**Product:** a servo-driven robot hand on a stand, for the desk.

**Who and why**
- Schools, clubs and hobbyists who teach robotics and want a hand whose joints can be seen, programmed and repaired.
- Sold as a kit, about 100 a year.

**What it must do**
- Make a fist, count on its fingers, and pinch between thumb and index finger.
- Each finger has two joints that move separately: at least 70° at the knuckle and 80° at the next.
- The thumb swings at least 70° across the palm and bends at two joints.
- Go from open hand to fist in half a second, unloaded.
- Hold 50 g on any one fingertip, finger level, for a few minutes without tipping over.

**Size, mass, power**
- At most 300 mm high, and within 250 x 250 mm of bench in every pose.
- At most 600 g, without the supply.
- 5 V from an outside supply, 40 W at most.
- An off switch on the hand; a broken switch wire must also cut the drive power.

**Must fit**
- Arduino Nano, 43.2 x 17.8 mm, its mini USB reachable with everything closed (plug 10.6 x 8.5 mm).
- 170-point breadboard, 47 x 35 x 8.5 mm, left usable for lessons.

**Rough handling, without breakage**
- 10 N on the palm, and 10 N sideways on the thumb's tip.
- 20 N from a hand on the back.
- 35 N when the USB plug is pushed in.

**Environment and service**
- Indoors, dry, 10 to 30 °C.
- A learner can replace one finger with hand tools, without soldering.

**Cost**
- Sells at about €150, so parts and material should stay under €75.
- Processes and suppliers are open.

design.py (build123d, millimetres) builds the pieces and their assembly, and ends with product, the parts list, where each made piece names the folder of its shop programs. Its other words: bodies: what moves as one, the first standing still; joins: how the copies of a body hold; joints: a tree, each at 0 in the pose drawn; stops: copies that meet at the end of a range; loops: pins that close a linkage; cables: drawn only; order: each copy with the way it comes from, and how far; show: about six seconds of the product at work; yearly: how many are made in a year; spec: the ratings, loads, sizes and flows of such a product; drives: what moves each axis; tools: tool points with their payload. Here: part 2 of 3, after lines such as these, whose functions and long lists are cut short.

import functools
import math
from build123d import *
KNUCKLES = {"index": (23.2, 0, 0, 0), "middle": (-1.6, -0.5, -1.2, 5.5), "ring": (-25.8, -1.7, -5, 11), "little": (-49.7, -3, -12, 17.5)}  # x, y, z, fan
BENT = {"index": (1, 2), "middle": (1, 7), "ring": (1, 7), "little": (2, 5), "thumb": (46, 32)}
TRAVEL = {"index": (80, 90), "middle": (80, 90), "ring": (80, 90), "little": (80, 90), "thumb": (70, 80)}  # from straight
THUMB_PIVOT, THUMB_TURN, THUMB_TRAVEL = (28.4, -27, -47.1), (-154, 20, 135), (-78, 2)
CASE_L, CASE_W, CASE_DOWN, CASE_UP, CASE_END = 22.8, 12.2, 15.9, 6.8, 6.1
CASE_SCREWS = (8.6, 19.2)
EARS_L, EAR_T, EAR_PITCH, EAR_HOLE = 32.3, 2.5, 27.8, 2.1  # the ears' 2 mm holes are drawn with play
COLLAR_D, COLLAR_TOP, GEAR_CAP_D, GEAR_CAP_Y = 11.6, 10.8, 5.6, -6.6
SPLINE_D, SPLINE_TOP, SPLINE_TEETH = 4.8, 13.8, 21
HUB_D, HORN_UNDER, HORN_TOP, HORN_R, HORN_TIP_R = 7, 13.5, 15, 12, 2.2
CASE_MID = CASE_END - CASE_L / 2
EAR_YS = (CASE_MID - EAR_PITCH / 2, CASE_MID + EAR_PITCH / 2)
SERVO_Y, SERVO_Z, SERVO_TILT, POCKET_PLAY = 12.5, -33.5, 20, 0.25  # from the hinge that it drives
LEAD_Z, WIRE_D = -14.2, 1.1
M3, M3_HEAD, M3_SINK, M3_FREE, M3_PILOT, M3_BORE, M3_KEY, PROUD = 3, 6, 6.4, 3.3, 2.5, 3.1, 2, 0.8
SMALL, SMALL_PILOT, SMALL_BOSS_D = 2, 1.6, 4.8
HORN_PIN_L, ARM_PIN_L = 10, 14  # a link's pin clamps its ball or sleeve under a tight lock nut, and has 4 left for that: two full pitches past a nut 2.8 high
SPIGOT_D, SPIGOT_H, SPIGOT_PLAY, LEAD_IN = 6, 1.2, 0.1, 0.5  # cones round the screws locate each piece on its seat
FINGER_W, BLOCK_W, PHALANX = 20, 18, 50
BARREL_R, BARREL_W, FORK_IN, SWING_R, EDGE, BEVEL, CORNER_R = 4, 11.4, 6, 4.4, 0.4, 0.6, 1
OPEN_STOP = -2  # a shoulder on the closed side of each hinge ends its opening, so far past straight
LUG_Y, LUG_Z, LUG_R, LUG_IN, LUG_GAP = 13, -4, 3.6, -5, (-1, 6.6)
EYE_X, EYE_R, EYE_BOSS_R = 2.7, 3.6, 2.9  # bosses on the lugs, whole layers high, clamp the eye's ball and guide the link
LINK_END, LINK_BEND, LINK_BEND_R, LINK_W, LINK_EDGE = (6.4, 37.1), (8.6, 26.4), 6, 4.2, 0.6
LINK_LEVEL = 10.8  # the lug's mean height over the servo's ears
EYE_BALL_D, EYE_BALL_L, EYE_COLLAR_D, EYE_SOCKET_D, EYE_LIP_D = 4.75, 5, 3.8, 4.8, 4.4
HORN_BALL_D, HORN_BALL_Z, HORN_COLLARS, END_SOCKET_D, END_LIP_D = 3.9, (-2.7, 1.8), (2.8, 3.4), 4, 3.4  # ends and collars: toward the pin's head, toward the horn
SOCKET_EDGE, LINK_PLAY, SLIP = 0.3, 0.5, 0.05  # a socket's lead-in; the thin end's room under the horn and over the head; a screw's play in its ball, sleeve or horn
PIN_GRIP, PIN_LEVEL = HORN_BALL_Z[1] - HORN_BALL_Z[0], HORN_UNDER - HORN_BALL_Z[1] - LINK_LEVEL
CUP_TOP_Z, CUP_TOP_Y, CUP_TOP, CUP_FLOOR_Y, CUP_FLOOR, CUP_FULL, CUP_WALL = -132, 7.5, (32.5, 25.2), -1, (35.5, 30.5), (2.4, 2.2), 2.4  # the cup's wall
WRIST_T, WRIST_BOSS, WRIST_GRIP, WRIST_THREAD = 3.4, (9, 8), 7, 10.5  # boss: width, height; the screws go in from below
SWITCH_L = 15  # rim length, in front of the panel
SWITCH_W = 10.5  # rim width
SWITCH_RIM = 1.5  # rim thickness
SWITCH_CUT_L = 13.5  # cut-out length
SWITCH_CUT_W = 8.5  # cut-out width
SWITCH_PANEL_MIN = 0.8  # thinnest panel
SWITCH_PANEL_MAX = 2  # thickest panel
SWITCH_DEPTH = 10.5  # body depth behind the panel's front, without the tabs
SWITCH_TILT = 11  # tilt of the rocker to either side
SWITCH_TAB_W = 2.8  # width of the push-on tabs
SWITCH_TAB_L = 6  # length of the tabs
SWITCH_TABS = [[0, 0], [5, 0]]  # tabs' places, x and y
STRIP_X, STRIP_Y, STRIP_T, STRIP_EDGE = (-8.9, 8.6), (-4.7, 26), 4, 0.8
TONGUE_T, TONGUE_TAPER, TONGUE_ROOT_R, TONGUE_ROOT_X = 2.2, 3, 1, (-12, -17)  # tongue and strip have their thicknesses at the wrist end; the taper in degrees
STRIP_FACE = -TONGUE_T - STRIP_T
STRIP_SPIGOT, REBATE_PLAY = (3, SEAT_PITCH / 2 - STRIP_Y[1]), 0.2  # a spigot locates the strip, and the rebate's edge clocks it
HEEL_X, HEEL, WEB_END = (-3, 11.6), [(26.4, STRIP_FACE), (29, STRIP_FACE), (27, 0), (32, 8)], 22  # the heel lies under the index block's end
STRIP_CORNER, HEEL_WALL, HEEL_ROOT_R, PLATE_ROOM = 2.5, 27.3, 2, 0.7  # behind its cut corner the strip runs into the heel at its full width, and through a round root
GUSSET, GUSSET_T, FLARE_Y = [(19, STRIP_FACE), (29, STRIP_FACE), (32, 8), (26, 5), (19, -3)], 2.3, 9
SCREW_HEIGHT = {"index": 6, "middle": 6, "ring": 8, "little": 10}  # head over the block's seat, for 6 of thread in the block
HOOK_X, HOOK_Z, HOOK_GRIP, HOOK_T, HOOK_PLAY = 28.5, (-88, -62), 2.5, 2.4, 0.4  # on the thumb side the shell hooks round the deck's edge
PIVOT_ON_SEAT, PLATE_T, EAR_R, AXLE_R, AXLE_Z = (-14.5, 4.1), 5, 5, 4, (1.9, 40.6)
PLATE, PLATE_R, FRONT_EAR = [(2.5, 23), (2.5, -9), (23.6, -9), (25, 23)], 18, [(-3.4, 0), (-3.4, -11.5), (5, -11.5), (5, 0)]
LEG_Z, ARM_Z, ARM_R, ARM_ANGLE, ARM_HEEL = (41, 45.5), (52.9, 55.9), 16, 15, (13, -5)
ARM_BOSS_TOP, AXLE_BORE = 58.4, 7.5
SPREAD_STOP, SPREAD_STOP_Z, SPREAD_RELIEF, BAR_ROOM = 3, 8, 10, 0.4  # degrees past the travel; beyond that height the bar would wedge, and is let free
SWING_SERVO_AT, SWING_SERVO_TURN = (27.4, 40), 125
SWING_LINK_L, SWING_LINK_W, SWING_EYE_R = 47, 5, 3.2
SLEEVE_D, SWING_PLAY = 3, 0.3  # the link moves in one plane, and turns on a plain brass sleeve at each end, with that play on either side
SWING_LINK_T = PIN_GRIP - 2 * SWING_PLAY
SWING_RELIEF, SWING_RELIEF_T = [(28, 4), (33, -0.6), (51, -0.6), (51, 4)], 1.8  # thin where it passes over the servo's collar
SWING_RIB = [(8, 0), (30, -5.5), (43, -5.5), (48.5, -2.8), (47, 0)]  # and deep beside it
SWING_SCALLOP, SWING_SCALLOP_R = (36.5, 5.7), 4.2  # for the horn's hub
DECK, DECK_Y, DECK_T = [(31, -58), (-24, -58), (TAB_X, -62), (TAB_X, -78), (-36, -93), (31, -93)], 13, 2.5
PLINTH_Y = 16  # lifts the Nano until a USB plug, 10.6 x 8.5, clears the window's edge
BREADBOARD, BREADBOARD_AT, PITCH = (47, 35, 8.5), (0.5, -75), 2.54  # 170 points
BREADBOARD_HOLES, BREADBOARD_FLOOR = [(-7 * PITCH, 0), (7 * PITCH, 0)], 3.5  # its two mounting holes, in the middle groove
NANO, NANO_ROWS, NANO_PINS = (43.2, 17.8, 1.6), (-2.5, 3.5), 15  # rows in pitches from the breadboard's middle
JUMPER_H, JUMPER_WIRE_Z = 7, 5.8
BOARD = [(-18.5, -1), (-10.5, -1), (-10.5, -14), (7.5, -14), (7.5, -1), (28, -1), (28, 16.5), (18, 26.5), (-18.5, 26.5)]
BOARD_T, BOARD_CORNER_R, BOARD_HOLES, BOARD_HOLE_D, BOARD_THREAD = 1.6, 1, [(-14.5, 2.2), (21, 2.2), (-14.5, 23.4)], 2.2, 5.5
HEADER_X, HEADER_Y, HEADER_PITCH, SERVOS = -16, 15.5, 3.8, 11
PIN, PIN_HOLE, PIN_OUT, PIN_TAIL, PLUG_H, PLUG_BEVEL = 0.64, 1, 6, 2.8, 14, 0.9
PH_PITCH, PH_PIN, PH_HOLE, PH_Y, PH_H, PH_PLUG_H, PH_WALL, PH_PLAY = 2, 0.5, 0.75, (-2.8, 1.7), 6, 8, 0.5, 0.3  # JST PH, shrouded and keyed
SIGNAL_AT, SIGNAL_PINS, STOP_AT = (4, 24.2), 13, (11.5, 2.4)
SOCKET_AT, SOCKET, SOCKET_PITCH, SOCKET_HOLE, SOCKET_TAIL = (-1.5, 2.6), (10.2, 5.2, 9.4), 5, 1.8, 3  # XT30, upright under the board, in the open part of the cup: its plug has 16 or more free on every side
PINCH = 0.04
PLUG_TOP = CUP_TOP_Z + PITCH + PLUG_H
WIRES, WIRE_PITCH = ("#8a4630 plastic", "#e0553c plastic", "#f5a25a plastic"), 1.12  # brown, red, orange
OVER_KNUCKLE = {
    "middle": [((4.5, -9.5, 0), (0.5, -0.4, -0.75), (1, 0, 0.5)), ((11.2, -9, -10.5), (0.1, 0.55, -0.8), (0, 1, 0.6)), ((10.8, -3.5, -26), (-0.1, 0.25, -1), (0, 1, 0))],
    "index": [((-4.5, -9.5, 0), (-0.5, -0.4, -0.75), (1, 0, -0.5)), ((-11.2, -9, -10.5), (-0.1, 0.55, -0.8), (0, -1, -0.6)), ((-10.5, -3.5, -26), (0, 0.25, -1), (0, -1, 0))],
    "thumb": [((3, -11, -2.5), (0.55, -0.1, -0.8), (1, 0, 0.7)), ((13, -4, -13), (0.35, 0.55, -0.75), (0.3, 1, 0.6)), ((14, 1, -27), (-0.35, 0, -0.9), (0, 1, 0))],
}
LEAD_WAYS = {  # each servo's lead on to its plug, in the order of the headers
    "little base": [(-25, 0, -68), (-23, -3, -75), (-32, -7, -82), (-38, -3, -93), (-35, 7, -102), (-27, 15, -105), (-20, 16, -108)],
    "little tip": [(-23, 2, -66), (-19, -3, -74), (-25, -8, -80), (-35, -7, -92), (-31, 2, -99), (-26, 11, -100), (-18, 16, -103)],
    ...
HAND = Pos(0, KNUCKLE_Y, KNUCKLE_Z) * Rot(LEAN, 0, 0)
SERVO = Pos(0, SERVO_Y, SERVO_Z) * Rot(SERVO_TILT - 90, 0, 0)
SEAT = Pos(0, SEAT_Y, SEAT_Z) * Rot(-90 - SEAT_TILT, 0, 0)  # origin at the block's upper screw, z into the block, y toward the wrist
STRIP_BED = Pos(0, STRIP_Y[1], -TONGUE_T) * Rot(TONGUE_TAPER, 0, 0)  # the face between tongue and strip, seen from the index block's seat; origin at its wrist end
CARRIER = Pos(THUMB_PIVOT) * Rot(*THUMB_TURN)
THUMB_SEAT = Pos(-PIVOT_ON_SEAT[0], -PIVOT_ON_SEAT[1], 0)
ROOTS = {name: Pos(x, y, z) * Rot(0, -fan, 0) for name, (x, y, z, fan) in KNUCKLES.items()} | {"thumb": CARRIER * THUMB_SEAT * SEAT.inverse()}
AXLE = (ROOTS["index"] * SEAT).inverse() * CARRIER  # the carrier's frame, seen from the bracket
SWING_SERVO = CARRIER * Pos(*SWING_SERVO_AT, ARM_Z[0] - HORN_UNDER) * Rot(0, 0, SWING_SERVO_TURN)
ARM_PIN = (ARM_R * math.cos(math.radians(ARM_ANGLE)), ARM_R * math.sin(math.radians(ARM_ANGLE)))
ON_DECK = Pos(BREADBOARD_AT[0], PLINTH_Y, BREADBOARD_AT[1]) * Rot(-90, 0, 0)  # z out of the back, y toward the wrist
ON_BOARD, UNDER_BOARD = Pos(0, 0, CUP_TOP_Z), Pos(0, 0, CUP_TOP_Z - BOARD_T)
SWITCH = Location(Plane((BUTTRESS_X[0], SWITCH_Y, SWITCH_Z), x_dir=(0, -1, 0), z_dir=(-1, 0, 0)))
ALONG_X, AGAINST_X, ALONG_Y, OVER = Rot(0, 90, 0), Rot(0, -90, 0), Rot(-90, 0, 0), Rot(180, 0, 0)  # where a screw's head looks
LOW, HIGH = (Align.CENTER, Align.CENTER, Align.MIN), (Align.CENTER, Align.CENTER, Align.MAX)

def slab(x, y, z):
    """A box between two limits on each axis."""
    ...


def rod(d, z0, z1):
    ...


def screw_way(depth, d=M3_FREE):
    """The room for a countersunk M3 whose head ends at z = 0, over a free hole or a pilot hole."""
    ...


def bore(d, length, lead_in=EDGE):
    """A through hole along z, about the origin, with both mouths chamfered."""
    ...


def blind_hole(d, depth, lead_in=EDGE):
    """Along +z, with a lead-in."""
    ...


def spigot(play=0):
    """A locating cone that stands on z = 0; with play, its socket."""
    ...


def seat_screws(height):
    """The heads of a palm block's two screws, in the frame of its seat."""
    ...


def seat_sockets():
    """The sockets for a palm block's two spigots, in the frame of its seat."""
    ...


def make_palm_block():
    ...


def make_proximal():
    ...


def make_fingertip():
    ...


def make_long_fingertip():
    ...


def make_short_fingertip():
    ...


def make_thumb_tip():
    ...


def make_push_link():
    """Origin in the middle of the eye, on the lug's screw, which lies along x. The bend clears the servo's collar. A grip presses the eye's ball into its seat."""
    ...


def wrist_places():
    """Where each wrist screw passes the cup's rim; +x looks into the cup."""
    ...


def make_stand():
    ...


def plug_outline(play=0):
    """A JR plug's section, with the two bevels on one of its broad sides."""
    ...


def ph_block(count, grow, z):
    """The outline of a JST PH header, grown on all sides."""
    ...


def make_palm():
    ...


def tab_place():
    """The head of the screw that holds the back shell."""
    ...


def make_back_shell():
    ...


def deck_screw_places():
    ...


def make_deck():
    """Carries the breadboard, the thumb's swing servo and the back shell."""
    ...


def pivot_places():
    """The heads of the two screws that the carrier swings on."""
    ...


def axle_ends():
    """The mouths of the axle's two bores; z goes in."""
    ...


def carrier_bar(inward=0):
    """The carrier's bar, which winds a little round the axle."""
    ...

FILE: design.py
def make_thumb_bracket():
    """The strip over the index block, and the axle that the thumb swings on. Origin at the strip's upper screw."""
    with BuildPart() as bracket:
        add(slab(STRIP_X, STRIP_Y, (STRIP_FACE, -TONGUE_T)))
        face = bracket.faces().sort_by(Axis.Z)[0].edges()
        chamfer([face.sort_by(Axis.Y)[0], face.sort_by(Axis.X)[0]], STRIP_EDGE)  # its top edge, and the seam with the palm
        chamfer(bracket.edges().filter_by(Axis.Z).group_by(Axis.Y)[-1].sort_by(Axis.X)[0], STRIP_CORNER)  # clears the carrier's plate
        with BuildSketch(Plane.XY.offset(STRIP_FACE)):  # the strip flares into its heel
            Polygon((HEEL_X[0], FLARE_Y), (STRIP_X[1], FLARE_Y), (HEEL_X[1], GUSSET[0][0]), (HEEL_X[1], HEEL[1][0]), (HEEL_X[0], HEEL[1][0]), align=None)
        extrude(amount=STRIP_T, dir=(0, 0, 1))
        split(bisect_by=Plane(STRIP_BED), keep=Keep.BOTTOM)
        with BuildSketch(Plane.YZ.offset(HEEL_X[1])):
            Polygon(*GUSSET, align=None)
        extrude(amount=GUSSET_T, dir=(-1, 0, 0))
        heel = [(x, y, z) for x in HEEL_X for y, z in HEEL]
        flank = [(x, STRIP_Y[1] - STRIP_CORNER, -TONGUE_T) for x in (STRIP_X[0], HEEL_X[1])] + [(STRIP_X[0], STRIP_Y[1], -TONGUE_T), (STRIP_X[0] + STRIP_CORNER, STRIP_Y[1], STRIP_FACE)]
        ConvexPolyhedron(heel + flank + [(AXLE * Pos(x, x, z)).position for x in (-2.4, 2.4) for z in (AXLE_Z[0] + 1, WEB_END)], align=None)
        with BuildSketch(Plane.YZ.offset(HEEL_X[1] - GUSSET_T)) as room:  # for the palm's tongue and the index block
            bed = [(y, (y - STRIP_Y[1]) * math.tan(math.radians(TONGUE_TAPER)) - TONGUE_T) for y in (0, HEEL_WALL)]
            Polygon(*bed, (HEEL_WALL, 0), HEEL[3], (0, HEEL[3][1]), align=None)
            fillet(room.vertices().sort_by_distance(bed[1])[0], HEEL_ROOT_R)
        extrude(amount=30, dir=(-1, 0, 0), mode=Mode.SUBTRACT)
        with BuildSketch(Plane(STRIP_BED * Rot(90, 0, 0))):  # a chamfer that clears the tongue's root
            with Locations((STRIP_X[0], 0)):
                RegularPolygon(STRIP_EDGE, 4)
        extrude(amount=40, both=True, mode=Mode.SUBTRACT)
        corner = AXLE * Rot(0, 0, THUMB_TRAVEL[1]) * Pos(PLATE[0][0] + PLATE_R, PLATE[0][1] - PLATE_R)
        add(corner * rod(2 * (PLATE_R + PLATE_ROOM), -PLATE_T, PLATE_ROOM), mode=Mode.SUBTRACT)  # for the round corner of the carrier's plate
        add(AXLE * Rot(0, 0, THUMB_TRAVEL[0] - SPREAD_STOP) * carrier_bar(BAR_ROOM), mode=Mode.SUBTRACT)
        add(AXLE * Rot(0, 0, THUMB_TRAVEL[0] - SPREAD_RELIEF) * carrier_bar(BAR_ROOM).split(Plane.XY.offset(SPREAD_STOP_Z)), mode=Mode.SUBTRACT)
        add(STRIP_BED * Pos(STRIP_SPIGOT) * spigot())
        add(AXLE * rod(2 * AXLE_R, *AXLE_Z))
        add(AXLE * rod(2 * EAR_R + 1, -10, AXLE_Z[0]), mode=Mode.SUBTRACT)
        add([AXLE * end * blind_hole(M3_BORE, AXLE_BORE) for end in axle_ends()], mode=Mode.SUBTRACT)
        add([place * screw_way(6) for place in seat_screws(SCREW_HEIGHT["index"])], mode=Mode.SUBTRACT)
    return bracket.part


def make_thumb_carrier():
    ear_top = AXLE_Z[0] - 0.4
    with BuildPart() as carrier:
        with BuildSketch() as plate:
            Polygon(*PLATE, align=None)
            fillet(plate.vertices().sort_by_distance(PLATE[0])[0], PLATE_R)
        extrude(amount=PLATE_T, dir=(0, 0, -1))
        chamfer(carrier.faces().sort_by(Axis.Z)[0].edges(), 0.6)
        with BuildSketch(Plane.XY.offset(ear_top)) as ear:  # the front ear
            Polygon(*FRONT_EAR, align=None)
            fillet(ear.vertices().sort_by_distance(FRONT_EAR[1])[0], AXLE_R)
            Circle(EAR_R)
        extrude(amount=PLATE_T, dir=(0, 0, -1))
        add(carrier_bar().split(Plane.XY))
        chamfer(carrier.faces().filter_by(Plane.XY).sort_by(Axis.Z)[-1].edges(), 0.6)
        with BuildSketch(Plane.XY.offset(LEG_Z[0])):  # the rear leg, cranked over the base servo's horn
            Circle(EAR_R)
            Polygon((-8, 0), (-5, -7), (9, -7), (9, 3), (0, EAR_R), align=None)
        extrude(amount=LEG_Z[1] - LEG_Z[0], dir=(0, 0, 1))
        add(slab((4.5, 9), (-7, 3), (LEG_Z[1], ARM_Z[0])))
        with BuildSketch(Plane.XY.offset(ARM_Z[0])):
            Polygon((4.5, -7), (ARM_HEEL[0], ARM_HEEL[1] - 3), (ARM_HEEL[0] + 3, ARM_HEEL[1]), (ARM_PIN[0] + 3, ARM_PIN[1]), (ARM_PIN[0], ARM_PIN[1] + 3), (4.5, 3), align=None)
            with Locations(ARM_HEEL, ARM_PIN):
                Circle(3)
        extrude(amount=ARM_Z[1] - ARM_Z[0], dir=(0, 0, 1))
        add(Pos(ARM_PIN) * rod(SMALL_BOSS_D + 0.4, ARM_Z[1], ARM_BOSS_TOP))
        add([Pos(ARM_PIN) * rod(SMALL_PILOT, ARM_Z[0], ARM_BOSS_TOP), *[THUMB_SEAT * socket for socket in seat_sockets()]], mode=Mode.SUBTRACT)
        add([rod(2 * SWING_R, ear_top, LEG_Z[0]), *[place * screw_way(7, M3_PILOT) for place in pivot_places()]], mode=Mode.SUBTRACT)
        add([THUMB_SEAT * place * screw_way(7) for place in seat_screws(PLATE_T + PROUD)], mode=Mode.SUBTRACT)
    return carrier.part


def make_thumb_link():
    """Origin on the arm's pin, on the face that lies under the arm and the horn."""
    eyes = [(0, 0), (SWING_LINK_L, 0)]
    with BuildPart() as link:
        with BuildSketch():
            with Locations((SWING_LINK_L / 2, 0)):
                SlotCenterToCenter(SWING_LINK_L, SWING_LINK_W)
            Polygon(*SWING_RIB, align=None)
            with Locations(*eyes):
                Circle(SWING_EYE_R)
            with Locations(SWING_SCALLOP):
                Circle(SWING_SCALLOP_R, mode=Mode.SUBTRACT)
        extrude(amount=SWING_LINK_T, dir=(0, 0, -1))
        with BuildSketch(Plane.XY.offset(-SWING_RELIEF_T)):
            Polygon(*SWING_RELIEF, align=None)
        extrude(amount=SWING_LINK_T, dir=(0, 0, -1), mode=Mode.SUBTRACT)
        add(Pos(eyes[0]) * Pos(0, 0, -SWING_LINK_T / 2) * bore(M3_BORE, SWING_LINK_T, SOCKET_EDGE), mode=Mode.SUBTRACT)
        add(Pos(eyes[1]) * OVER * blind_hole(M3_BORE, SWING_LINK_T, SOCKET_EDGE), mode=Mode.SUBTRACT)
    return link.part


def header_places():
    return [Pos(HEADER_X + k * HEADER_PITCH, HEADER_Y) * Rot(0, 0, 90) for k in range(SERVOS)]


def pin_row(count, pitch=PITCH):
    return [((k - (count - 1) / 2) * pitch, 0) for k in range(count)]


def make_rail_board():
    with BuildPart() as board:
        with BuildSketch() as outline:
            Polygon(*BOARD, align=None)
            fillet(outline.vertices(), BOARD_CORNER_R)
            with Locations(*BOARD_HOLES):
                Circle(BOARD_HOLE_D / 2, mode=Mode.SUBTRACT)
            with Locations(*header_places()), Locations(*pin_row(3)):
                Circle(PIN_HOLE / 2, mode=Mode.SUBTRACT)
            for part, count, pitch, d in ((SOCKET_AT, 2, SOCKET_PITCH, SOCKET_HOLE), (SIGNAL_AT, SIGNAL_PINS, PH_PITCH, PH_HOLE), (STOP_AT, 2, PH_PITCH, PH_HOLE)):
                with Locations(part), Locations(*pin_row(count, pitch)):
                    Circle(d / 2, mode=Mode.SUBTRACT)
        extrude(amount=BOARD_T, dir=(0, 0, 1))
    return board.part


def make_supply_socket():
    """XT30UPB-M; origin on the board, between its two poles. Its mouth looks along +z."""
    with BuildPart() as socket:
        Box(*SOCKET, align=LOW)
        chamfer(socket.edges().filter_by(Axis.Z).group_by(Axis.X)[-1], 1.2)  # the key, at the minus pole
        with BuildSketch(Plane.XY.offset(SOCKET[2])):
            SlotOverall(9, 4)
        extrude(amount=-6, mode=Mode.SUBTRACT)
        add([Pos(pole) * pin for pole in pin_row(2, SOCKET_PITCH) for pin in (rod(2, 0, SOCKET[2] - 1), rod(SOCKET_HOLE - 0.2, -SOCKET_TAIL, 0))])
    return socket.part


def make_switch_housing():
    with BuildPart() as housing:
        with Locations((0, 0, SWITCH_RIM / 2)):
            Box(SWITCH_L, SWITCH_W, SWITCH_RIM)
        fillet(housing.edges().filter_by(Axis.Z), 1)
        chamfer(housing.faces().sort_by(Axis.Z)[-1].edges(), 0.5)
        with Locations((0, 0, -SWITCH_DEPTH / 2)):
            Box(SWITCH_CUT_L - 0.3, SWITCH_CUT_W - 0.3, SWITCH_DEPTH)
        with BuildSketch(Plane.XZ):  # snap wedges at both ends; their slopes take every panel thickness
            end = SWITCH_CUT_L / 2 - 0.2
            Polygon((end, -SWITCH_PANEL_MIN), (end + 0.75, -SWITCH_PANEL_MAX - 0.4), (end, -SWITCH_DEPTH * 0.65), align=None)
            mirror(about=Plane.YZ)
        extrude(amount=SWITCH_CUT_W * 0.22, both=True)
        with Locations((0, 0, -2.5 - SWITCH_L / 10)):  # well for the rocker
            Box(SWITCH_CUT_L - 2.3, SWITCH_CUT_W - 1.7, SWITCH_L, align=(Align.CENTER, Align.CENTER, Align.MIN), mode=Mode.SUBTRACT)
        with Locations(Location((0, 0, SWITCH_RIM / 2), (90, 0, 0))):
            Cylinder(0.65, SWITCH_CUT_W - 0.8, mode=Mode.SUBTRACT)  # the rocker's pivots snap in here
        with Locations(*[(x, y, -SWITCH_DEPTH - SWITCH_TAB_L / 2) for x, y in SWITCH_TABS]):
            Box(0.8, SWITCH_TAB_W, SWITCH_TAB_L)
        with Locations(*[Location((x, y, -SWITCH_DEPTH - SWITCH_TAB_L * 0.6), (0, 90, 0)) for x, y in SWITCH_TABS]):
            Cylinder(SWITCH_TAB_W / 7, 2, mode=Mode.SUBTRACT)
    return housing.part


def make_switch_rocker():
    r, slope = SWITCH_CUT_L / 2 - 1.3, math.tan(math.radians(SWITCH_TILT))
    top = SWITCH_RIM / 2 + 0.3  # height of the V's bottom above the pivot
    with BuildPart() as level:
        with BuildSketch(Plane.XZ):
            Circle(r)
            Polygon((0, top), (r, top + r * slope), (r, -2), (-r, -2), (-r, top + r * slope), align=None, mode=Mode.INTERSECT)
        extrude(amount=SWITCH_CUT_W / 2 - 1, both=True)
        with Locations(Location((0, 0, 0), (90, 0, 0))):
            Cylinder(0.6, SWITCH_CUT_W - 0.9)
        with BuildSketch(Plane(Location((0.55 * r, 0, top + 0.55 * r * slope), (0, -SWITCH_TILT, 0)))):
            Rectangle(r * 0.4, 0.6)  # I: on
        extrude(amount=-0.2, mode=Mode.SUBTRACT)
        with BuildSketch(Plane(Location((-0.55 * r, 0, top + 0.55 * r * slope), (0, SWITCH_TILT, 0)))):
            Circle(r * 0.2)  # O: off
            Circle(r * 0.2 - 0.5, mode=Mode.SUBTRACT)
        extrude(amount=-0.2, mode=Mode.SUBTRACT)
    with BuildPart() as rocker:
        with Locations(Location((0, 0, SWITCH_RIM / 2), (0, -SWITCH_TILT, 0))):
            add(level.part)
    return rocker.part


def make_servo_case():
    with BuildPart() as case:
        with BuildSketch(Plane.XY.offset(-CASE_DOWN)):
            with Locations((0, CASE_MID)):
                RectangleRounded(CASE_W, CASE_L, 0.6)
        extrude(amount=CASE_DOWN + CASE_UP)
        for z in (3.5, -10.2):  # seams between lid, middle and floor
            with BuildSketch(Plane.XY.offset(z)):
                with Locations((0, CASE_MID)):
                    Rectangle(CASE_W + 1, CASE_L + 1)
                    Rectangle(CASE_W - 0.5, CASE_L - 0.5, mode=Mode.SUBTRACT)
            extrude(amount=0.25, mode=Mode.SUBTRACT)
        with BuildSketch():
            with Locations((0, CASE_MID)):
                RectangleRounded(CASE_W, EARS_L, 1)
            with Locations(*[(0, y) for y in EAR_YS]):
                Circle(EAR_HOLE / 2, mode=Mode.SUBTRACT)
        extrude(amount=EAR_T)
        add([rod(COLLAR_D, CASE_UP, COLLAR_TOP), Pos(0, GEAR_CAP_Y) * rod(GEAR_CAP_D, CASE_UP, COLLAR_TOP)])
        add(rod(SPLINE_D + 0.2, CASE_UP, COLLAR_TOP), mode=Mode.SUBTRACT)
        add(slab((-2, 2), (CASE_END - 2.5, CASE_END), (-CASE_DOWN, LEAD_Z + 1)), mode=Mode.SUBTRACT)  # where the lead comes out
        with Locations((0, CASE_MID, -CASE_DOWN)), GridLocations(*CASE_SCREWS, 2, 2):  # the heads of the floor's four screws
            add(rod(2.6, 0, 0.8) - rod(2, 0.2, 0.8) + slab((-0.6, 0.6), (-0.15, 0.15), (0, 0.6)) + slab((-0.15, 0.15), (-0.6, 0.6), (0, 0.6)), mode=Mode.SUBTRACT)
    return case.part


def spline_teeth():
    return [((SPLINE_D / 2 - 0.25 * (k % 2)) * math.sin(k * math.pi / SPLINE_TEETH), (SPLINE_D / 2 - 0.25 * (k % 2)) * math.cos(k * math.pi / SPLINE_TEETH)) for k in range(2 * SPLINE_TEETH)]


def make_servo_output():
    with BuildPart() as output:
        add(rod(SPLINE_D, CASE_UP + 0.1, COLLAR_TOP + 0.3))
        with BuildSketch(Plane.XY.offset(COLLAR_TOP + 0.3)):
            Polygon(*spline_teeth(), align=None)
        extrude(amount=SPLINE_TOP - COLLAR_TOP - 0.3, dir=(0, 0, 1))
        add(rod(SMALL_PILOT, SPLINE_TOP - 5.5, SPLINE_TOP), mode=Mode.SUBTRACT)
    return output.part

def make_servo_horn():
    with BuildPart() as horn:
        add(rod(HUB_D, COLLAR_TOP + 0.5, HORN_TOP))
        with BuildSketch(Plane.XY.offset(HORN_UNDER)):
            Polygon((-2.9, 0), (2.9, 0), (HORN_TIP_R, HORN_R), (-HORN_TIP_R, HORN_R), align=None)
            with Locations((0, HORN_R)):
                Circle(HORN_TIP_R)
            with Locations(*[(0, y) for y in (5, 7, 9)]):
                Circle(0.5, mode=Mode.SUBTRACT)
            with Locations((0, HORN_R)):  # a plain hole for an M2 ball link
                Circle((SMALL + SLIP) / 2, mode=Mode.SUBTRACT)
        extrude(amount=HORN_TOP - HORN_UNDER, dir=(0, 0, 1))
        with BuildSketch(Plane.XY.offset(COLLAR_TOP)):
            Polygon(*spline_teeth(), align=None)
        extrude(amount=SPLINE_TOP - COLLAR_TOP, dir=(0, 0, 1), mode=Mode.SUBTRACT)
        add([rod(SMALL + 0.2, SPLINE_TOP, HORN_TOP), rod(4.6, HORN_TOP - 0.5, HORN_TOP)], mode=Mode.SUBTRACT)
    return horn.part


def pivot_ball(d, screw, collars, ends):
    """A model maker's pivot ball, bored along z, with a collar at each end; origin in the ball's middle."""
    with BuildPart() as ball:
        with BuildSketch(Plane.XZ):
            Circle(d / 2)
            for collar, end in zip(collars, ends):
                with Locations((0, end / 2)):
                    Rectangle(collar, abs(end))
            with Locations(((screw + SLIP) / 2, 0)):
                Rectangle(d, 2 * d, align=(Align.MIN, Align.CENTER), mode=Mode.INTERSECT)
        revolve(axis=Axis.Z)
    return ball.part


def make_eye_ball():
    return pivot_ball(EYE_BALL_D, M3, (EYE_COLLAR_D, EYE_COLLAR_D), (-EYE_BALL_L / 2, EYE_BALL_L / 2))


def make_horn_ball():
    return pivot_ball(HORN_BALL_D, SMALL, HORN_COLLARS, HORN_BALL_Z)


def make_link_sleeve():
    with BuildPart() as sleeve:
        Cylinder(SLEEVE_D / 2, PIN_GRIP, align=HIGH)
        Cylinder((SMALL + SLIP) / 2, PIN_GRIP, align=HIGH, mode=Mode.SUBTRACT)
    return sleeve.part


def make_countersunk_screw(length):
    """DIN 7991 M3; origin in the middle of the head's top."""
    side = [(0, 0), (M3_HEAD / 2, 0), (M3_HEAD / 2, -0.2), (M3 / 2, -1.7), (M3 / 2, 0.4 - length), (M3 / 2 - 0.4, -length), (0, -length)]
    with BuildPart() as screw:
        with BuildSketch(Plane.XZ):
            Polygon(*side, align=None)
        revolve(axis=Axis.Z)
        with BuildSketch():
            RegularPolygon(M3_KEY / 2, 6, major_radius=False)
        extrude(amount=-1.8, mode=Mode.SUBTRACT)
    return screw.part


def make_tapping_screw(length):
    with BuildPart() as screw:
        with BuildSketch(Plane.XZ):
            Polygon((0, 1.66), (1.3, 1.66), (1.9, 0.96), (1.9, 0), (SMALL / 2, 0), (SMALL / 2, 1.6 - length), (0.2, -length), (0, -length), align=None)
        revolve(axis=Axis.Z)
        add([slab((-1, 1), (-0.22, 0.22), (0.8, 2)), slab((-0.22, 0.22), (-1, 1), (0.8, 2))], mode=Mode.SUBTRACT)
    return screw.part


def make_pan_screw(length):
    """ISO 7045 M2."""
    with BuildPart() as screw:
        with BuildSketch(Plane.XZ):
            Polygon((0, 1.6), (1.2, 1.6), (2, 0.72), (2, 0), (SMALL / 2, 0), (SMALL / 2, 0.24 - length), (SMALL / 2 - 0.24, -length), (0, -length), align=None)
        revolve(axis=Axis.Z)
        add([slab((-1, 1), (-0.22, 0.22), (0.8, 2)), slab((-0.22, 0.22), (-1, 1), (0.8, 2))], mode=Mode.SUBTRACT)
    return screw.part


def make_nut():
    """ISO 10511 M2, with its nylon ring upward."""
    with BuildPart() as nut:
        with BuildSketch():
            RegularPolygon(2, 6, major_radius=False)
        extrude(amount=1.6)
        add(Solid.make_cone(1.9, 1.6, 0.6, Plane.XY.offset(1.6)))
        add(rod(SMALL, 0, 2.2), mode=Mode.SUBTRACT)
    return nut.part


def make_header():
    """Pin header 1x3, 2.54 pitch; the board's top is z = 0."""
    with BuildPart() as header:
        Box(3 * PITCH, PITCH, PITCH, align=LOW)
        with Locations(*[(x, 0, -PIN_TAIL) for x, _ in pin_row(3)]):
            Box(PIN, PIN, PIN_TAIL + PITCH + PIN_OUT, align=LOW)
    return header.part


def make_plug():
    """JR servo plug, for 0.64 square pins."""
    with BuildPart() as plug:
        with BuildSketch():
            Polygon(*plug_outline(), align=None)
        extrude(amount=PLUG_H, dir=(0, 0, 1))
        with Locations(*pin_row(3)):
            Box(PIN - PINCH, PIN, PIN_OUT + 1, align=LOW, mode=Mode.SUBTRACT)
        with Locations(*[(x, 0, PLUG_H) for x, _ in pin_row(3)]):
            Box(1.3, 1.3, 2, align=HIGH, mode=Mode.SUBTRACT)
    return plug.part


def ph_key(count, play=0):
    """The rib of a PH plug, and with play the gap in its header's shroud."""
    half = (count - 1) * PH_PITCH / 2 - 0.4 + play
    return slab((-half, half), (PH_Y[1] - 1, PH_Y[1] + play), (2 - play, PH_PLUG_H))


def make_ph_header(count):
    """JST B-PH-K; the board's top is z = 0."""
    with BuildPart() as header:
        add(ph_block(count, 0, (0, PH_H)))
        add([ph_block(count, -PH_WALL, (1.5, PH_H)), ph_key(count, 0.1)], mode=Mode.SUBTRACT)
        with Locations(*[(x, 0, -PIN_TAIL) for x, _ in pin_row(count, PH_PITCH)]):
            Box(PH_PIN, PH_PIN, PIN_TAIL + PH_H - 0.5, align=LOW)
    return header.part


def make_ph_plug(count):
    """JST PHR, as it sits in its header."""
    with BuildPart() as plug:
        add([ph_block(count, -PH_WALL - 0.05, (1.5, PH_PLUG_H)), ph_block(count, 0, (PH_PLUG_H - 1, PH_PLUG_H)), ph_key(count)])
        with Locations(*pin_row(count, PH_PITCH)):
            Box(PH_PIN - PINCH, PH_PIN, PH_H, align=LOW, mode=Mode.SUBTRACT)
        with Locations(*[(x, 0, PH_PLUG_H) for x, _ in pin_row(count, PH_PITCH)]):
            Box(1.3, 1.3, 1.5, align=HIGH, mode=Mode.SUBTRACT)
    return plug.part


def make_breadboard():
    with BuildPart() as board:
        with BuildSketch():
            RectangleRounded(*BREADBOARD[:2], 1.5)
        extrude(amount=BREADBOARD[2])
        with BuildSketch(Plane.XY.offset(BREADBOARD[2])):
            Rectangle(BREADBOARD[0] - 4, 2.4)
        extrude(amount=-2, mode=Mode.SUBTRACT)
        with Locations((0, 3.5 * PITCH, BREADBOARD[2]), (0, -3.5 * PITCH, BREADBOARD[2])):
            with GridLocations(PITCH, PITCH, 17, 5):
                Box(PIN - PINCH, PIN, PIN_OUT + 0.5, align=HIGH, mode=Mode.SUBTRACT)
        add([Pos(hole) * rod(d, z, BREADBOARD[2]) for hole in BREADBOARD_HOLES for d, z in ((SMALL + 0.2, 0), (4.2, BREADBOARD_FLOOR))], mode=Mode.SUBTRACT)
    return board.part


def make_nano():
    """Arduino Nano; origin under its middle, where its header bars lie on the breadboard. The USB socket looks along -x."""
    top, row = PITCH + NANO[2], (NANO_ROWS[1] - NANO_ROWS[0]) * PITCH / 2
    with BuildPart() as nano:
        with Locations((0, 0, PITCH)):
            Box(*NANO, align=LOW)
        with Locations((0, row), (0, -row)):
            Box(NANO_PINS * PITCH, PITCH, PITCH, align=LOW)
            with Locations(*[(x, 0, -PIN_OUT) for x, _ in pin_row(NANO_PINS)]):
                Box(PIN, PIN, PIN_OUT + top + 0.8, align=LOW)
        add(slab((-NANO[0] / 2 - 1.5, -NANO[0] / 2 + 7.7), (-3.85, 3.85), (top, top + 4)))  # mini USB
        add(slab((-NANO[0] / 2 - 2, -NANO[0] / 2 + 5), (-3.45, 3.45), (top + 0.45, top + 3.55)), mode=Mode.SUBTRACT)
        with Locations(Pos(-4, 0, top) * Rot(0, 0, 45)):  # ATmega328P
            Box(7, 7, 1, align=LOW)
        with Locations((6, 0, top)):  # reset button
            Box(3.5, 6, 1.8, align=LOW)
    return nano.part


def make_jumper_plug(count):
    """Angled plug for a breadboard; its wires leave along +y."""
    with BuildPart() as plug:
        Box(count * PITCH, PITCH, JUMPER_H, align=LOW)
        with Locations(*pin_row(count)):
            Box(PIN, PIN, PIN_OUT, align=HIGH)
    return plug.part


def linkage(bend):
    """For a joint bent so far: the horn's angle from the wrist, and the link's tilt and yaw against the servo."""
    eye = (SERVO.inverse() * Rot(bend, 0, 0) * Pos(EYE_X, LUG_Y, LUG_Z)).position
    rise, span, length = LINK_LEVEL + PIN_LEVEL - eye.Z, math.hypot(eye.X, eye.Y), math.hypot(*LINK_END)
    horn = math.atan2(eye.X, eye.Y) - math.acos((span**2 + HORN_R**2 + rise**2 - length**2 - PIN_LEVEL**2) / (2 * span * HORN_R))
    aside = math.asin((HORN_R * math.sin(horn) - eye.X) / length)
    tilt = math.atan2(rise, HORN_R * math.cos(horn) - eye.Y) - math.atan2(PIN_LEVEL, length * math.cos(aside))
    return math.degrees(horn), math.degrees(tilt), math.degrees(aside - math.atan2(*LINK_END))


def stage(hinge, bend):
    """Where the pieces of one driven joint lie, from the frame of the piece that holds its servo."""
    horn, tilt, yaw = linkage(bend)
    moved = hinge * Rot(bend, 0, 0)
    link = moved * Pos(EYE_X, LUG_Y, LUG_Z) * Rot(SERVO_TILT - 90 - bend + tilt, 0, -yaw)
    return {"hinge": hinge, "moved": moved, "servo": hinge * SERVO, "horn": hinge * SERVO * Rot(0, 0, -horn), "link": link}


def swing(turn):
    """The swing servo's horn and the thumb's link, with the carrier turned so far."""
    pin = (Rot(0, 0, turn) * Pos(*ARM_PIN)).position
    way = pin - Vector(*SWING_SERVO_AT)
    horn = math.degrees(math.atan2(way.Y, way.X) + math.acos((way.length**2 + HORN_R**2 - SWING_LINK_L**2) / (2 * way.length * HORN_R)))
    along = (Pos(*SWING_SERVO_AT) * Rot(0, 0, horn) * Pos(HORN_R, 0)).position - pin
    link = HAND * CARRIER * Pos(pin.X, pin.Y, ARM_Z[0] - SWING_PLAY) * Rot(0, 0, math.degrees(math.atan2(along.Y, along.X)))
    return {"angle": horn, "servo": HAND * SWING_SERVO, "horn": HAND * SWING_SERVO * Rot(0, 0, horn - 90 - SWING_SERVO_TURN), "link": link}


STAGES = {}
for digit, (base_bend, tip_bend) in BENT.items():
    STAGES[digit, "base"] = stage(HAND * ROOTS[digit], base_bend)
    STAGES[digit, "tip"] = stage(STAGES[digit, "base"]["moved"] * Pos(0, 0, PHALANX), tip_bend)
SWING = swing(0)
DRIVES = [*STAGES.values(), SWING]

if __name__ == "__main__":
    block, proximal, fingertip, push_link = make_palm_block(), make_proximal(), make_fingertip(), make_push_link()
    case, output, horn, header, plug = make_servo_case(), make_servo_output(), make_servo_horn(), make_header(), make_plug()
    m3 = {length: make_countersunk_screw(length) for length in (10, 12, 14, 16, 20)}
    small = {length: make_tapping_screw(length) for length in (5, 6, 8)}
    pin, nut, eye_ball, horn_ball, sleeve = make_pan_screw(HORN_PIN_L), make_nut(), make_eye_ball(), make_horn_ball(), make_link_sleeve()
    seats = {name: [HAND * ROOTS[name] * SEAT * place for place in seat_screws(height)] for name, height in (SCREW_HEIGHT | {"thumb": PLATE_T + PROUD}).items()}
    pins, arm = [s["horn"] * Pos(0, HORN_R, HORN_UNDER) for s in DRIVES], HAND * CARRIER * Pos(*ARM_PIN, ARM_Z[0])
    heads = Pos(FINGER_W / 2 + PROUD, 0, 0) * ALONG_X
    on_breadboard = HAND * ON_DECK * Pos(-PITCH, 0, BREADBOARD[2])
    signal, stop_lead = HAND * ON_BOARD * Pos(SIGNAL_AT), HAND * ON_BOARD * Pos(STOP_AT)
    assembly = Compound(children=[
        Location() * make_stand(),  # Stand-1
        HAND * make_palm(),  # Palm-1
        HAND * make_back_shell(),  # Back shell-1
        HAND * make_deck(),  # Deck-1
        HAND * ROOTS["index"] * SEAT * make_thumb_bracket(),  # Thumb bracket-1
        HAND * CARRIER * make_thumb_carrier(),  # Thumb carrier-1
        SWING["link"] * make_thumb_link(),  # Thumb link-1
        *[STAGES[name, "base"]["hinge"] * block for name in BENT],  # Palm block
        *[STAGES[name, "base"]["moved"] * proximal for name in BENT],  # Proximal
        *[STAGES[name, "tip"]["moved"] * fingertip for name in ("index", "ring")],  # Fingertip
        STAGES["middle", "tip"]["moved"] * make_long_fingertip(),  # Long fingertip-1
        STAGES["little", "tip"]["moved"] * make_short_fingertip(),  # Short fingertip-1
        STAGES["thumb", "tip"]["moved"] * make_thumb_tip(),  # Thumb tip-1
        *[s["link"] * push_link for s in STAGES.values()],  # Push link
        *[s["servo"] * case for s in DRIVES],  # Servo case
        *[s["horn"] * output for s in DRIVES],  # Servo output
        *[s["horn"] * horn for s in DRIVES],  # Servo horn
        *[s["horn"] * Pos(0, 0, HORN_TOP - 0.5) * small[5] for s in DRIVES],  # Horn screw
        *[s["servo"] * Pos(0, y, EAR_T) * small[8] for s in DRIVES for y in EAR_YS],  # Ear screw
        *[place * Pos(0, 0, -PIN_GRIP) * OVER * pin for place in pins],  # Horn pin
        *[place * Pos(0, 0, HORN_TOP - HORN_UNDER) * nut for place in pins],  # Pin nut
        *[place * Pos(0, 0, -HORN_BALL_Z[1]) * horn_ball for place in pins[:-1]],  # Horn ball
        *[s["moved"] * Pos(EYE_X, LUG_Y, LUG_Z) * ALONG_X * eye_ball for s in STAGES.values()],  # Eye ball
        *[place * sleeve for place in (pins[-1], arm)],  # Link sleeve
        HAND * CARRIER * Pos(*ARM_PIN, ARM_BOSS_TOP) * make_pan_screw(ARM_PIN_L),  # Arm pin-1
        arm * Pos(0, 0, -PIN_GRIP) * OVER * nut,  # Pin nut-12
        *[s["hinge"] * heads * m3[20] for s in STAGES.values()],  # Hinge screw
        *[s["moved"] * Pos(0, LUG_Y, LUG_Z) * heads * m3[16] for s in STAGES.values()],  # Lug screw
        *[HAND * CARRIER * place * m3[12] for place in pivot_places()],  # Pivot screw
        *[place * m3[12] for name in ("index", "middle", "thumb") for place in seats[name]],  # Block screw
        *[place * m3[14] for place in seats["ring"]],  # Ring block screw
        *[place * m3[16] for place in seats["little"]],  # Little block screw
        *[HAND * place * m3[12] for place in deck_screw_places()],  # Deck screw
        HAND * tab_place() * m3[10],  # Shell screw-1
        *[HAND * place * Pos(0, 0, -WRIST_GRIP) * OVER * m3[16] for place in wrist_places()],  # Wrist screw
        HAND * UNDER_BOARD * make_rail_board(),  # Rail board-1
        *[HAND * UNDER_BOARD * Pos(hole) * OVER * small[6] for hole in BOARD_HOLES],  # Board screw
        *[HAND * ON_BOARD * place * header for place in header_places()],  # Servo header
        *[HAND * ON_BOARD * place * Pos(0, 0, PITCH) * plug for place in header_places()],  # Servo plug
        HAND * UNDER_BOARD * Pos(SOCKET_AT) * OVER * make_supply_socket(),  # Supply socket-1
        signal * make_ph_header(SIGNAL_PINS),  # Signal header-1
        signal * make_ph_plug(SIGNAL_PINS),  # Signal plug-1
        stop_lead * make_ph_header(2),  # Stop header-1
        stop_lead * make_ph_plug(2),  # Stop plug-1
        HAND * SWITCH * make_switch_housing(),  # Stop switch-1
        HAND * SWITCH * make_switch_rocker(),  # Stop rocker-1
        HAND * ON_DECK * make_breadboard(),  # Breadboard-1
        *[HAND * ON_DECK * Pos(x, y, BREADBOARD_FLOOR) * small[8] for x, y in BREADBOARD_HOLES],  # Breadboard screw
        on_breadboard * Pos(0, -sum(NANO_ROWS) / 2 * PITCH) * make_nano(),  # Nano-1
        on_breadboard * Pos(-1.5 * PITCH, 5.5 * PITCH) * make_jumper_plug(12),  # Jumper plug-1
        on_breadboard * Pos(4 * PITCH, -5.5 * PITCH) * make_jumper_plug(1),  # Supply jumper-1
    ])


def at(place, *offset):
    return list((place * Pos(*offset or (0, 0, 0))).position)


def way(place, *direction):
    return list((place * Pos(*direction)).position - place.position)


def copies(name, *numbers):
    return [f"{name}-{n}" for n in numbers]


TIPS = dict(zip(BENT, ("Fingertip-1", "Long fingertip-1", "Fingertip-2", "Short fingertip-1", "Thumb tip-1")))
SG90 = "hobby servo SG90, 9 g, plastic gears, 5 V, 0.177 N m"
ROCKER = "rectangular rocker switch 15 x 10.5, cut-out 13.5 x 8.5, 1-pole, 3 A"
# Drives: 0.177 N m at stall, times the linkage's least ratio (1.0; 1.33 for the opposition), less a tenth for its pivots. Rated is half of that, as a servo holds for long.
NO_LOAD = 500  # degrees a second at the horn; a joint's speed is its mean over the stroke
bodies = {"frame": ["Stand-1"], "thumb carrier": ["Thumb carrier-1", "Palm block-5", "Servo case-9", "Arm pin-1", "Link sleeve-2", "Pin nut-12", *copies("Ear screw", 17, 18), *copies("Block screw", 5, 6), *copies("Pivot screw", 1, 2)]}
joints, loops, drives, joins = [], [], [], []
stops = [{"joint": "thumb opposition", "at": THUMB_TRAVEL[0] - SPREAD_STOP, "between": ["Thumb carrier-1", "Thumb bracket-1"]}]
# The servos' and links' joints have no ranges here, as their loops set them; a servo turns 180 degrees, of which 118 at most are used
pivot = HAND * CARRIER
joints.append({"name": "thumb opposition", "type": "hinge", "on": "frame", "moves": "thumb carrier", "at": at(pivot), "axis": way(pivot, 0, 0, 1), "range": list(THUMB_TRAVEL)})
for n, ((digit, level), s) in enumerate(STAGES.items(), 1):
    far, k = level == "tip", (n + 1) // 2
    name = f"{digit} {level}" if digit == "thumb" else f"{digit} {'middle joint' if far else 'knuckle'}"
    holder = f"{digit} proximal" if far else "thumb carrier" if digit == "thumb" else "frame"
    moved, bend = f"{digit} {'distal' if far else 'proximal'}", BENT[digit][far]
    bodies[moved] = [TIPS[digit]] if far else [f"Proximal-{k}", f"Servo case-{n + 1}", *copies("Ear screw", 2 * n + 1, 2 * n + 2), *copies("Hinge screw", n, n + 1)]
    bodies[moved] += [f"Lug screw-{n}", f"Eye ball-{n}"]
    bodies[f"{name} horn"] = [f"Servo output-{n}", f"Servo horn-{n}", f"Horn screw-{n}", f"Horn ball-{n}", f"Horn pin-{n}", f"Pin nut-{n}"]
    bodies[f"{name} link"] = [f"Push link-{n}"]
    joints += [
        {"name": name, "type": "hinge", "on": holder, "moves": moved, "at": at(s["hinge"]), "axis": way(s["hinge"], 1, 0, 0), "range": [-bend, TRAVEL[digit][far] - bend]},
        {"name": f"{name} servo", "type": "hinge", "on": holder, "moves": f"{name} horn", "at": at(s["servo"], 0, 0, COLLAR_TOP), "axis": way(s["servo"], 0, 0, -1)},
        {"name": f"{name} link", "type": "ball", "on": f"{name} horn", "moves": f"{name} link", "at": at(s["link"], *LINK_END, PIN_LEVEL), "axis": way(s["servo"], 0, 0, 1)},
    ]
    stops.append({"joint": name, "at": OPEN_STOP - bend, "between": [f"Proximal-{k}", TIPS[digit] if far else f"Palm block-{k}"]})
    loops.append({"between": [f"{name} link", moved], "type": "ball", "at": at(s["link"]), "axis": way(s["moved"], 1, 0, 0)})
    drives.append({"joint": name, "by": [f"Servo case-{n}", f"Servo output-{n}"], "rated": 0.08, "peak": 0.16, "speed": round(NO_LOAD * TRAVEL[digit][far] / (linkage(TRAVEL[digit][far])[0] - linkage(0)[0]))})
bodies["thumb opposition horn"] = ["Servo output-11", "Servo horn-11", "Horn screw-11", "Link sleeve-1", "Horn pin-11", "Pin nut-11"]
bodies["thumb opposition link"] = ["Thumb link-1"]
bodies["stop rocker"] = ["Stop rocker-1"]
joints += [
    {"name": "thumb opposition servo", "type": "hinge", "on": "frame", "moves": "thumb opposition horn", "at": at(SWING["servo"], 0, 0, COLLAR_TOP), "axis": way(pivot, 0, 0, 1)},
    {"name": "thumb opposition link", "type": "hinge", "on": "thumb carrier", "moves": "thumb opposition link", "at": at(SWING["link"]), "axis": way(pivot, 0, 0, 1)},
    {"name": "stop switch", "type": "hinge", "on": "frame", "moves": "stop rocker", "at": at(HAND * SWITCH, 0, 0, SWITCH_RIM / 2), "axis": way(HAND * SWITCH, 0, 1, 0), "range": [0, 2 * SWITCH_TILT], "holds_by": ["Stop rocker-1", "Stop switch-1"]},
]
loops.append({"between": ["thumb opposition link", "thumb opposition horn"], "at": at(SWING["link"], SWING_LINK_L, 0, -SWING_RELIEF_T / 2), "axis": way(pivot, 0, 0, 1)})
drives.append({"joint": "thumb opposition", "by": ["Servo case-11", "Servo output-11"], "rated": 0.105, "peak": 0.21, "speed": round(NO_LOAD * (THUMB_TRAVEL[1] - THUMB_TRAVEL[0]) / (swing(THUMB_TRAVEL[1])["angle"] - swing(THUMB_TRAVEL[0])["angle"]))})


def put(what, place, direction, travel=40):
    return {"put": what if isinstance(what, list) else [what], "from": way(place, *direction), "travel": travel}


def servo_steps(n, direction=(1, 0, 0)):
    servo = DRIVES[n - 1]["servo"]
    return [put([f"Servo case-{n}", f"Servo output-{n}"], servo, direction), put(copies("Ear screw", 2 * n - 1, 2 * n), servo, (0, 0, 1))]


def link_group(n, link, bearing, *more):
    """A link and its horn, pinned together through their ball or sleeve aside, where driver and spanner have room."""
    place = DRIVES[n - 1]["horn"]
    pinned = [put(f"Horn pin-{n}", place, (0, 0, -1)), put(f"Servo horn-{n}", place, (0, 0, 1)), put(f"Pin nut-{n}", place, (0, 0, 1))]
    return {"group": f"link {n}", "steps": [{"put": [link]}, put(bearing, DRIVES[n - 1]["link"], (0, 0, 1)), *pinned, *more]}


def digit_group(k, digit):
    """One finger, built aside from its block out."""
    base, far = 2 * k - 1, 2 * k
    steps = [{"put": [f"Palm block-{k}"]}, *servo_steps(base), {"group": f"{digit} segment", "steps": [{"put": [f"Proximal-{k}"]}, *servo_steps(far)]}]
    for n, piece in ((base, f"@{digit} segment"), (far, TIPS[digit])):
        steps += [put(piece, DRIVES[n - 1]["moved"], (0, 0, 1)), put(f"Hinge screw-{n}", DRIVES[n - 1]["hinge"], (1, 0, 0))]
    for n in (base, far):
        servo = DRIVES[n - 1]["servo"]
        steps.append(link_group(n, f"Push link-{n}", f"Horn ball-{n}", put(f"Eye ball-{n}", DRIVES[n - 1]["link"], (-1, 0, 0))))
        steps += [put(f"@link {n}", servo, (0, 0, 1)), put(f"Lug screw-{n}", servo, (1, 0, 0)), put(f"Horn screw-{n}", servo, (0, 0, 1))]
    return {"group": digit, "steps": steps}


UP, DOWN, BACK, SEATS = (0, 0, 1), (0, 0, -1), (0, 1, 0), {digit: HAND * ROOTS[digit] * SEAT for digit in BENT}
order = [
    {"put": ["Stand-1"]},
    {"group": "wrist", "steps": [
        {"put": ["Palm-1"]},
        {"group": "rail", "steps": [{"put": ["Rail board-1"]}, put([*copies("Servo header", *range(1, SERVOS + 1)), "Signal header-1", "Stop header-1"], HAND, UP), put("Supply socket-1", HAND, DOWN)]},
        put("@rail", HAND, DOWN), put(copies("Board screw", 1, 2, 3), HAND, DOWN),
        put(["Stop switch-1", "Stop rocker-1"], HAND * SWITCH, UP), {"put": ["Stop plug-1"], "path": [way(HAND, 0, 0, 10), way(HAND, 0, 40, 0)]},
    ]},
    put("@wrist", HAND, UP), put(copies("Wrist screw", 1, 2, 3), HAND, DOWN, 50),
    *[digit_group(k, digit) for k, digit in enumerate(BENT, 1)],
    put("@little", SEATS["little"], UP, 70), put(copies("Little block screw", 1, 2), SEATS["little"], DOWN),
    put("@ring", SEATS["ring"], UP, 70), put(copies("Ring block screw", 1, 2), SEATS["ring"], DOWN),
    put("@middle", SEATS["middle"], UP, 70), put(copies("Block screw", 3, 4), SEATS["middle"], DOWN),
    put("@index", SEATS["index"], UP, 70),
    put("Thumb bracket-1", SEATS["index"], DOWN, 70), put(copies("Block screw", 1, 2), SEATS["index"], DOWN),
    link_group(11, "Thumb link-1", "Link sleeve-1", put("Link sleeve-2", pivot, UP)),
    {"group": "deck", "steps": [{"put": ["Deck-1"]}, *servo_steps(11, (-1, 0, 0)), put("@link 11", pivot, UP), put("Horn screw-11", pivot, UP)]},
    {"put": ["@deck"], "path": [way(HAND, 0, 2, 0), way(HAND, 0, 70, 0)]}, put(copies("Deck screw", 1, 2), HAND, BACK),
    {"group": "thumb unit", "steps": [{"put": ["Thumb carrier-1"]}, {"put": ["@thumb"], "path": [way(pivot, 0, 0, SPIGOT_H + 0.2), way(pivot, 60, 0, 0)]}, put(copies("Block screw", 5, 6), pivot, DOWN)]},
    {"put": ["@thumb unit"], "turn": {"at": at(pivot), "axis": way(pivot, *UP), "angle": -40}, "path": [way(pivot, -26, -65, 0)]},
    put("Pivot screw-1", pivot, DOWN), put("Pivot screw-2", pivot, UP), put("Arm pin-1", pivot, UP),
    {"put": ["Pin nut-12"], "path": [way(pivot, 0, 0, -4.2), way(pivot, 0, -40, 0)]},
    *[{"put": plugs, "path": [way(HAND, 0, 0, 7), way(HAND, 0, 40, 0)]} for plugs in (copies("Servo plug", *range(1, SERVOS + 1)), ["Signal plug-1"])],
    put("Breadboard-1", HAND, BACK), put(copies("Breadboard screw", 1, 2), HAND, BACK), put(["Nano-1", "Jumper plug-1", "Supply jumper-1"], HAND, BACK),
    {"put": ["Back shell-1"], "turn": {"at": at(HAND, HOOK_X - HOOK_GRIP, DECK_Y - DECK_T, 0), "axis": way(HAND, *UP), "angle": -15}, "path": [way(HAND, 3.5, 0, 0), way(HAND, 0, 60, 0)]},
    put("Shell screw-1", HAND, (-1, 0, 0)),
]
joins += [[f"Servo header-{n}", "Rail board-1", "solder"] for n in range(1, SERVOS + 1)] + [[name, "Rail board-1", "solder"] for name in ("Signal header-1", "Stop header-1", "Supply socket-1")]
joins += [["Stop switch-1", "Palm-1", "snap"]]
joins += [[f"Servo plug-{n}", f"Servo header-{n}", "press"] for n in range(1, SERVOS + 1)] + [[f"{name} plug-1", f"{name} header-1", "press"] for name in ("Signal", "Stop")]
joins += [[name, "Breadboard-1", "press"] for name in ("Nano-1", "Jumper plug-1", "Supply jumper-1")]


def bent(knuckle, middle, *digits):
    return {f"{digit} {joint}": angle - BENT[digit][k] for digit in digits for k, (joint, angle) in enumerate((("knuckle", knuckle), ("middle joint", middle)))}


def thumb(turn, base, end):
    return {"thumb opposition": turn, "thumb base": base - BENT["thumb"][0], "thumb tip": end - BENT["thumb"][1]}


show = [
    {"move": {"stop switch": 2 * SWITCH_TILT}, "seconds": 0.2},
    {"move": thumb(-70, 5, 5), "seconds": 0.9},
    {"move": bent(75, 85, *KNUCKLES), "seconds": 1.2},
    {"move": bent(2, 3, "index", "middle"), "seconds": 0.9},
    {"move": bent(2, 3, "ring", "little") | thumb(0, 65, 5), "seconds": 1},
    {"move": bent(63, 42, "index"), "seconds": 1},
    {"move": {drive["joint"]: 0 for drive in drives}, "seconds": 1},
    {"move": {"stop switch": 0}, "seconds": 0.2},
]


def stop(body, place, point, heading, across):
    """A place that a flat lead passes: where, which way it runs, and which way its three wires lie."""
    run, side = Vector(way(place, *heading)).normalized(), Vector(way(place, *across))
    return body, Vector(at(place, *point)), run, (side - run * side.dot(run)).normalized()


def segment_lead(n, digit):
    """From a proximal servo over the knuckle, and down the open side of a block."""
    s, holder = STAGES[digit, "base"], "thumb carrier" if digit == "thumb" else "frame"
    route = [stop(f"{digit} proximal", DRIVES[n - 1]["servo"], (0, CASE_END - 1.2, LEAD_Z), (0, 0, -1), (1, 0, 0))]
    route += [stop(holder, s["hinge"], *row) for row in OVER_KNUCKLE.get(digit, OVER_KNUCKLE["middle"])]
    block, x, turn = (STAGES["middle", "base"], 8.6, -1) if digit == "index" else (s, 7.1, 1)
    return route + [stop(holder, block["servo"], (x, y, LEAD_Z + 0.5), (0, 1, 0), (0, 0, turn)) for y in ((4,) if digit == "thumb" else (4, 13))]


def block_lead(n):
    return [stop("thumb carrier" if n == 9 else "frame", DRIVES[n - 1]["servo"], (0, y, LEAD_Z), (0, 1, 0), (1, 0, 0)) for y in (CASE_END - 2, 13)]


def lead(route, spots, socket):
    """Brown, red and orange: out of the servo, through the palm and down into the plug, twisting evenly on the way."""
    holder, start, run, side = route[-1]
    points = [start, *[Vector(at(HAND, *spot)) for spot in (*spots, (HEADER_X + socket * HEADER_PITCH, HEADER_Y, PLUG_TOP - 1))]]
    chords = [(b - a).normalized() for a, b in zip(points, points[1:])]
    runs, sides = [run, *[(a + b).normalized() for a, b in zip(chords, chords[1:])], Vector(way(HAND, 0, 0, -1))], [side]
    for a, b in zip(runs, runs[1:]):
        sides.append(sides[-1] - (a + b) * sides[-1].dot(b) / (1 + a.dot(b)))
    twist = sides[-1].get_signed_angle(Vector(way(HAND, 0, 1, 0)), runs[-1]) / len(chords)
    route = route + [(holder if k == 1 else "frame", points[k], runs[k], sides[k].rotate(Axis((0, 0, 0), runs[k]), k * twist)) for k in range(1, len(points))]
    spread = [WIRE_PITCH] * (len(route) - 1) + [PITCH]
    return [{"d": WIRE_D, "finish": finish, "through": [[body, list(point + side * k * gap), list(run)] for (body, point, run, side), gap in zip(route, spread)]} for k, finish in zip((-1, 0, 1), WIRES)]


def ph_pin(spot, count, pin):
    return spot[0] + pin_row(count, PH_PITCH)[pin][0], spot[1], CUP_TOP_Z + PH_PLUG_H - 1


def stop_wire(pin):
    """From a tab of the stop switch, on which it is soldered, to its plug."""
    rows = [(at(HAND * SWITCH, *SWITCH_TABS[pin], 1 - SWITCH_DEPTH - SWITCH_TAB_L), (1, 0, 0)), (at(HAND, 4, STOP_AT[1] - 2 * pin, -117 + pin), (1, 0, 0)), (at(HAND, *ph_pin(STOP_AT, 2, pin)), DOWN)]
    return {"d": WIRE_D, "finish": "black plastic", "through": [["frame", point, way(HAND, *heading)] for point, heading in rows]}


def jumper(start, pin, *between):
    rows = [(start, (0, 0, -1)), *between, (ph_pin(SIGNAL_AT, SIGNAL_PINS, pin), DOWN)]
    return {"d": WIRE_D, "finish": WIRES[0 if pin == 11 else 1 if pin == 12 else 2], "through": [["frame", at(HAND, *point), way(HAND, *heading)] for point, heading in rows]}

# Supply: one rail of 5 V, 7.7 A (eleven servos stalled at 0.7 A) from an outside 5 V 10 A supply, on the rail board's XT30 socket J1, inside the cup.
# It passes the 8 A fuse F1 and the switching transistor Q1. The stop switch holds Q1 on through its two wires and J14: off, or with a wire broken, the rail is dead.
# Each of the servo headers J2 to J12 has a resettable fuse of its own, F2 to F12, which holds 0.75 A and trips at 1.5 A, half of what its plug bears.
# Each servo's driver, motor and potentiometer lie in its case; its lead brings ground (brown), 5 V (red) and the pulse (orange).
# The Nano takes 5 V, 50 mA from the rail through the 0.5 A fuse F13 and D1, or from its USB socket. Its pins D12 to D2 and GND reach J13 by the jumper cable.
# The breadboard's metal strips, which join the Nano's pins to the jumper plugs in the same columns, are not drawn
starts = {f"{digit} {level}": segment_lead(n, digit) if level == "tip" else block_lead(n) for n, (digit, level) in enumerate(STAGES, 1)} | {"thumb swing": block_lead(SERVOS)}
cables = [wire for socket, (servo, spots) in enumerate(LEAD_WAYS.items()) for wire in lead(starts[servo], spots, socket)]
JUMPER_X, JUMPER_Y = BREADBOARD_AT[0] - PITCH, PLINTH_Y + BREADBOARD[2] + JUMPER_WIRE_Z
cables += [jumper((JUMPER_X + (pin - 7) * PITCH, JUMPER_Y, BREADBOARD_AT[1] - 6 * PITCH), pin) for pin in range(12)]
cables += [jumper((JUMPER_X + 4 * PITCH, JUMPER_Y, BREADBOARD_AT[1] + 5 * PITCH), 12, ((12, JUMPER_Y + 2, -75), (0.1, 0, -1)))]
cables += [stop_wire(pin) for pin in range(2)]


def printed(name, finish="#17181b plastic"):
    return {"folder": name.lower().replace(" ", "_"), "material": "PLA", "finish": finish}


def countersunk(length):
    """An ordinary machine screw, which forms its own thread in the PLA."""
    return {"bought": f"countersunk socket screw DIN 7991 M3x{length}", "material": "stainless steel", "finish": "stainless steel", "threads": [{"male": True, "d": M3, "pitch": -0.5, "from": [0, 0, -1.7], "to": [0, 0, -length]}]}


def pan_head(length, formed=0):
    """An ordinary machine screw that takes a nut; where it passes through PLA, it forms its own thread."""
    threads = [{"male": True, "d": SMALL, "pitch": pitch, "from": [0, 0, -start], "to": [0, 0, -end]} for pitch, start, end in ((-0.4, 0, formed), (0.4, formed, length)) if end]
    return {"bought": f"pan head screw DIN 7985 M2x{length}, cross recess", "material": "stainless steel", "finish": "stainless steel", "threads": threads}


def brass(name, grams):
    return {"bought": name, "material": "brass", "finish": "brass", "grams": grams}


PRINTS = ("Palm", "Deck", "Thumb bracket", "Thumb carrier", "Thumb link", "Palm block", "Proximal", "Fingertip", "Long fingertip", "Short fingertip", "Push link")
M3_LENGTHS = {"Hinge screw": 20, "Lug screw": 16, "Pivot screw": 12, "Wrist screw": 16, "Block screw": 12, "Ring block screw": 14, "Little block screw": 16, "Deck screw": 12, "Shell screw": 10}
SMALL_LENGTHS = {"Horn screw": 5, "Ear screw": 8, "Board screw": 6, "Breadboard screw": 8}
product = {
    "name": "Servo robot hand on a stand",
    "yearly": 100,
    "pieces": {
        **{name: printed(name) for name in PRINTS},
        **{name: printed(name, "#24272d plastic") for name in ("Stand", "Back shell", "Thumb tip")},
        "Rail board": {"folder": "rail_board", "material": "FR4", "finish": "black plastic"},
        # Motor, gears, potentiometer and driver count with the case
        "Servo case": {"bought": SG90, "material": "PC", "finish": "#1c3fc4 plastic", "grams": 8.3},
        "Servo output": {"bought": SG90, "material": "PA6", "finish": "white plastic", "grams": 0.3},
        "Servo horn": {"bought": "servo horn for ball links, one arm, 21 teeth, 2 mm hole at 12", "material": "PA6", "finish": "white plastic", "grams": 0.3},
        **{name: countersunk(length) for name, length in M3_LENGTHS.items()},
        **{name: {"bought": f"TAPPING 2x{length}", "finish": "zinc steel"} for name, length in SMALL_LENGTHS.items()},
        "Horn pin": pan_head(HORN_PIN_L),
        "Arm pin": pan_head(ARM_PIN_L, ARM_BOSS_TOP - ARM_Z[0]),
        "Eye ball": brass("pivot ball for RC ball links, 4.75 mm, bore 3, 5 long", 0.3),
        "Horn ball": brass("pivot ball for RC ball links, 3.9 mm, bore 2, 4.5 long", 0.2),
        "Link sleeve": brass("spacer sleeve, 3 mm, bore 2, 4.5 long", 0.15),
        "Pin nut": {"bought": "ISO10511 M2"},
        "Servo header": {"bought": "pin header 1x3, 2.54 mm pitch, straight, 3 A", "material": "PA6", "finish": "black plastic", "grams": 0.18},
        "Servo plug": {"bought": "servo plug JR, 3 sockets, 3 A, on the servo's lead", "material": "PA6", "finish": "black plastic", "grams": 0.4},
